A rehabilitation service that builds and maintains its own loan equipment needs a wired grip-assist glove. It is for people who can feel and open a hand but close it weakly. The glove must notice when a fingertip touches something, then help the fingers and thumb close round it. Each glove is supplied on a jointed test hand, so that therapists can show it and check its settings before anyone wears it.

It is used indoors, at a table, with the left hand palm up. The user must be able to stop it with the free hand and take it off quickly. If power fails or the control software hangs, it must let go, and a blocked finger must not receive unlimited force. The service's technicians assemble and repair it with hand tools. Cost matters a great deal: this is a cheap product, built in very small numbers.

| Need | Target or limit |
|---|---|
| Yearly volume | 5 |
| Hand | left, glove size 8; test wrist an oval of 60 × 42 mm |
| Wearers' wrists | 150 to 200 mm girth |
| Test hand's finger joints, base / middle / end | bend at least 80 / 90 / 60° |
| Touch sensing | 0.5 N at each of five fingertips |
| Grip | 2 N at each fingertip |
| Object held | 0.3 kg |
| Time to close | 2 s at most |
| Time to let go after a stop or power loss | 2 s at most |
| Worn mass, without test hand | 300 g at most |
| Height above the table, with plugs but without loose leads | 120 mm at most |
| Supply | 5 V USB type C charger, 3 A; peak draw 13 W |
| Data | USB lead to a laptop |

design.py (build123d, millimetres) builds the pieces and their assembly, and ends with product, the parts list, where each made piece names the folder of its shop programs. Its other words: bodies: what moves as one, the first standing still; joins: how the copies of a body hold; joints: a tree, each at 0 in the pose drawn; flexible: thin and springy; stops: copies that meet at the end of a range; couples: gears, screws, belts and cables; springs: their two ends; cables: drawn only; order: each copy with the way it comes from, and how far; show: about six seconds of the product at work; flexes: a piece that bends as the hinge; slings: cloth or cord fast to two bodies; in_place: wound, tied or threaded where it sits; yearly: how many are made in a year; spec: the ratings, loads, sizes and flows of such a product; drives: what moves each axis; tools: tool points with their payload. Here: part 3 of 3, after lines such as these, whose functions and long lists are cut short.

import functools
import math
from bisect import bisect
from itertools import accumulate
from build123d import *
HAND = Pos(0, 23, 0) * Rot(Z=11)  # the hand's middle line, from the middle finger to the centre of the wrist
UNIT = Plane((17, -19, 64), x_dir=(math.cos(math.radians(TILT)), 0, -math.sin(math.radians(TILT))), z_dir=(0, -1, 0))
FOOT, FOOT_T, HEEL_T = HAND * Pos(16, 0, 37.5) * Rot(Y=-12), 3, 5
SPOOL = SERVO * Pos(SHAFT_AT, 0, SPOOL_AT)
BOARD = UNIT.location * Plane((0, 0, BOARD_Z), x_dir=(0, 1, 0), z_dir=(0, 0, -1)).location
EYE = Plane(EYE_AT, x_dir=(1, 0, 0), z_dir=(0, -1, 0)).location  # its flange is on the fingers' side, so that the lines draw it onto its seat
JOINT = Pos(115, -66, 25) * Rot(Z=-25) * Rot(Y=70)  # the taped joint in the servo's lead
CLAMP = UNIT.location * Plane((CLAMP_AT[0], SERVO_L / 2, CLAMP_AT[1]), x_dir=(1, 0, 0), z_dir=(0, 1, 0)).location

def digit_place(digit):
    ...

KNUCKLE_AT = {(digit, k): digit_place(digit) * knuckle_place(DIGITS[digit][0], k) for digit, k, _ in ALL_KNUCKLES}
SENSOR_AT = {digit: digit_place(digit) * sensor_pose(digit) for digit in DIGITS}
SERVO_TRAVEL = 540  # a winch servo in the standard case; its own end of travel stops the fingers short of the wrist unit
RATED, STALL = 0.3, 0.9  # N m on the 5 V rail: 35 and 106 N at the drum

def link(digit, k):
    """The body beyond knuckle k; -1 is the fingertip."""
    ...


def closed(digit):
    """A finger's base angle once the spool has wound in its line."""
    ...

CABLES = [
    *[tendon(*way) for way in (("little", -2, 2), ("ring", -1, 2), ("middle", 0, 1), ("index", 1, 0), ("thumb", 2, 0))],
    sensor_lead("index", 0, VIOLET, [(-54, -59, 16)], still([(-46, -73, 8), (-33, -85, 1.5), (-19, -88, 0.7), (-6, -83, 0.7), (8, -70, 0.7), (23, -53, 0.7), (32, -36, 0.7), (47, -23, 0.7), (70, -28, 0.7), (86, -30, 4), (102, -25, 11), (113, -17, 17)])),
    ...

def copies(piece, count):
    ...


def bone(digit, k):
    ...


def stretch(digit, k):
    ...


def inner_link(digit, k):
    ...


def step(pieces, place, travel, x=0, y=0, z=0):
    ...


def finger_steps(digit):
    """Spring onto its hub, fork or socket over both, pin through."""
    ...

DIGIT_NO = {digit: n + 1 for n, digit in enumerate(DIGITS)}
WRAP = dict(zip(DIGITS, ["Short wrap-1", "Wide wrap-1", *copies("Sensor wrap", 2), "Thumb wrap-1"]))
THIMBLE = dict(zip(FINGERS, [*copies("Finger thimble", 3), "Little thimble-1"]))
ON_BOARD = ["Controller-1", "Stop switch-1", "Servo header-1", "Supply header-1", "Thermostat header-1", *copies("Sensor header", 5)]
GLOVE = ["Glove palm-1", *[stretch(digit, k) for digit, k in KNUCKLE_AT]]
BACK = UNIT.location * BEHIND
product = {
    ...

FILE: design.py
    # The knit folds over each knuckle, and the edge of the thumb's band with it
    "slings": [*[[stretch(*key), inner_link(*key), link(*key)] for key in KNUCKLE_AT], ["Thumb band-1", "thumb base", "thumb end"]],
    "drives": [{"joint": "servo", "by": ["Servo case-1", "Servo output-1"], "rated": RATED, "peak": STALL, "speed": 350, "brake": False}],
    "tools": [{"on": bone("middle", -1), "at": list(SENSOR_AT["middle"].position), "payload_kg": 0.3}],
    "cables": CABLES,
    "order": [
        {"put": ["Test palm-1"]},
        *[move for digit in ("middle", "index", "ring", "little", "thumb") for move in finger_steps(digit)],
        *[step([copy], digit_place(digit), 25, x=-1) for digit, copy in THIMBLE.items()],
        step(GLOVE, HAND, 220, x=-1),  # it stretches over the hand
        {"put": ["Thumb band-1"], "in_place": "wound"},
        *[move for digit, n in DIGIT_NO.items() for move in (
            step([f"Sensor seat-{n}"], SENSOR_AT[digit], 20, z=1),
            {"group": f"{digit} sensor", "steps": [{"put": [f"Force sensor-{n}", f"Sensor film-{n}", f"Sensor tail-{n}"]}, step([f"Sensor puck-{n}"], SENSOR_AT[digit], 10, z=1), step([f"Sensor plug-{n}"], SENSOR_AT[digit], 10, x=1),
                                                   {"put": [WRAP[digit]], "in_place": "wound"}]},
            step([f"@{digit} sensor"], SENSOR_AT[digit], 20, z=1))],
        {"group": "pad", "steps": [{"put": ["Pad-1"]}, {"put": ["Binding-1"], "in_place": "wound"}]},  # folded over the edge and sewn
        {"group": "tray", "steps": [{"put": ["Board tray-1"]}, step(["Insert-5"], BACK, 10, z=1)]},
        {"group": "board", "steps": [{"put": ["Carrier board-1"]}, step(ON_BOARD, BOARD, 15, z=1), step(["Reserve-1"], BOARD, 15, z=-1)]},
        {"group": "saddle", "steps": [{"put": ["Saddle-1"]}, step(["Eyelet-1"], UNIT.location * EYE, 10, z=1), step(["Insert-6"], CLAMP, 10, z=1)]},
        {"group": "spool", "steps": [{"put": ["Spool-1"]}, step(["Servo horn-1"], SPOOL, 10, z=1)]},
        {"group": "wrist unit", "steps": [
            {"put": ["Servo mount-1"]},
            step(copies("Insert", 4), BACK, 20, z=1),
            step(["@pad"], BACK, 30, z=1),
            step(["Servo case-1", "Servo output-1"], BACK, 30, z=1),
            step(["@spool"], SPOOL, 10, z=1),
            step(["Spool screw-1"], SPOOL, 12, z=1),
            step(["@tray"], BACK, 25, z=1),
            step(["@board"], BACK, 20, z=1),
            step(copies("Mount screw", 2), BACK, 25, z=1),
            step(["@saddle"], BACK, 20, z=1),
            step([*copies("Saddle screw", 2), "Board screw-1"], BACK, 25, z=1),
            step(["Clamp screw-1"], CLAMP, 10, z=1),
            step(["Thermostat-1", "Thermostat plug-1"], BACK, 12, z=1),
            step(["Heel pad-1"], FOOT * Rot(X=30), 20, z=-1),
            {"put": ["Liner-1"], "from": [0, 1, -1], "travel": 40}]},
        {"put": ["@wrist unit"], "from": [0, -1, 1.2], "travel": 60},
        {"put": ["Wrist strap-1"], "in_place": "wound"},
        step([*copies("Lead plug", 5), "Jumper plug-1"], BOARD, 12, y=1),
        step(["Supply plug-1", "USB plug-1"], BOARD, 12, x=1),
        {"group": "servo joint", "steps": [{"put": ["Servo plug-1"]}, step(["Jumper pins-1"], JOINT, 10, x=-1), {"put": ["Joint wrap-1"], "in_place": "wound"}]},
        {"put": ["@servo joint"], "from": [1, 0, 0], "travel": 20},  # it hangs on its six wires; leads and lines are laid last
        {"put": ["Host plug-1", "Supply jack-1"], "from": [0, 0, 1], "travel": 20},
    ],
    "show": [{"move": {"servo": SERVO_TRAVEL / 2}, "seconds": 1}, {"move": {"servo": SERVO_TRAVEL}, "seconds": 1.2}, {"move": {"servo": 0}, "seconds": 1.8},
             {"move": {"servo": 2 * SERVO_TRAVEL / 3}, "seconds": 1.2}, {"move": {"servo": 0}, "seconds": 1.2}],
    "spec": {"grams": 340, "volts": 5, "watts": 13, "loads": [{"joint": "servo", "newton_metres": STALL}],
             "work": [{"drive": "servo", "by": "motor", "out": "middle base", "travel": closed("middle"), "newtons": 130, "rated": 1000 * RATED}]},  # N mm: 2 N at the fingertip
}
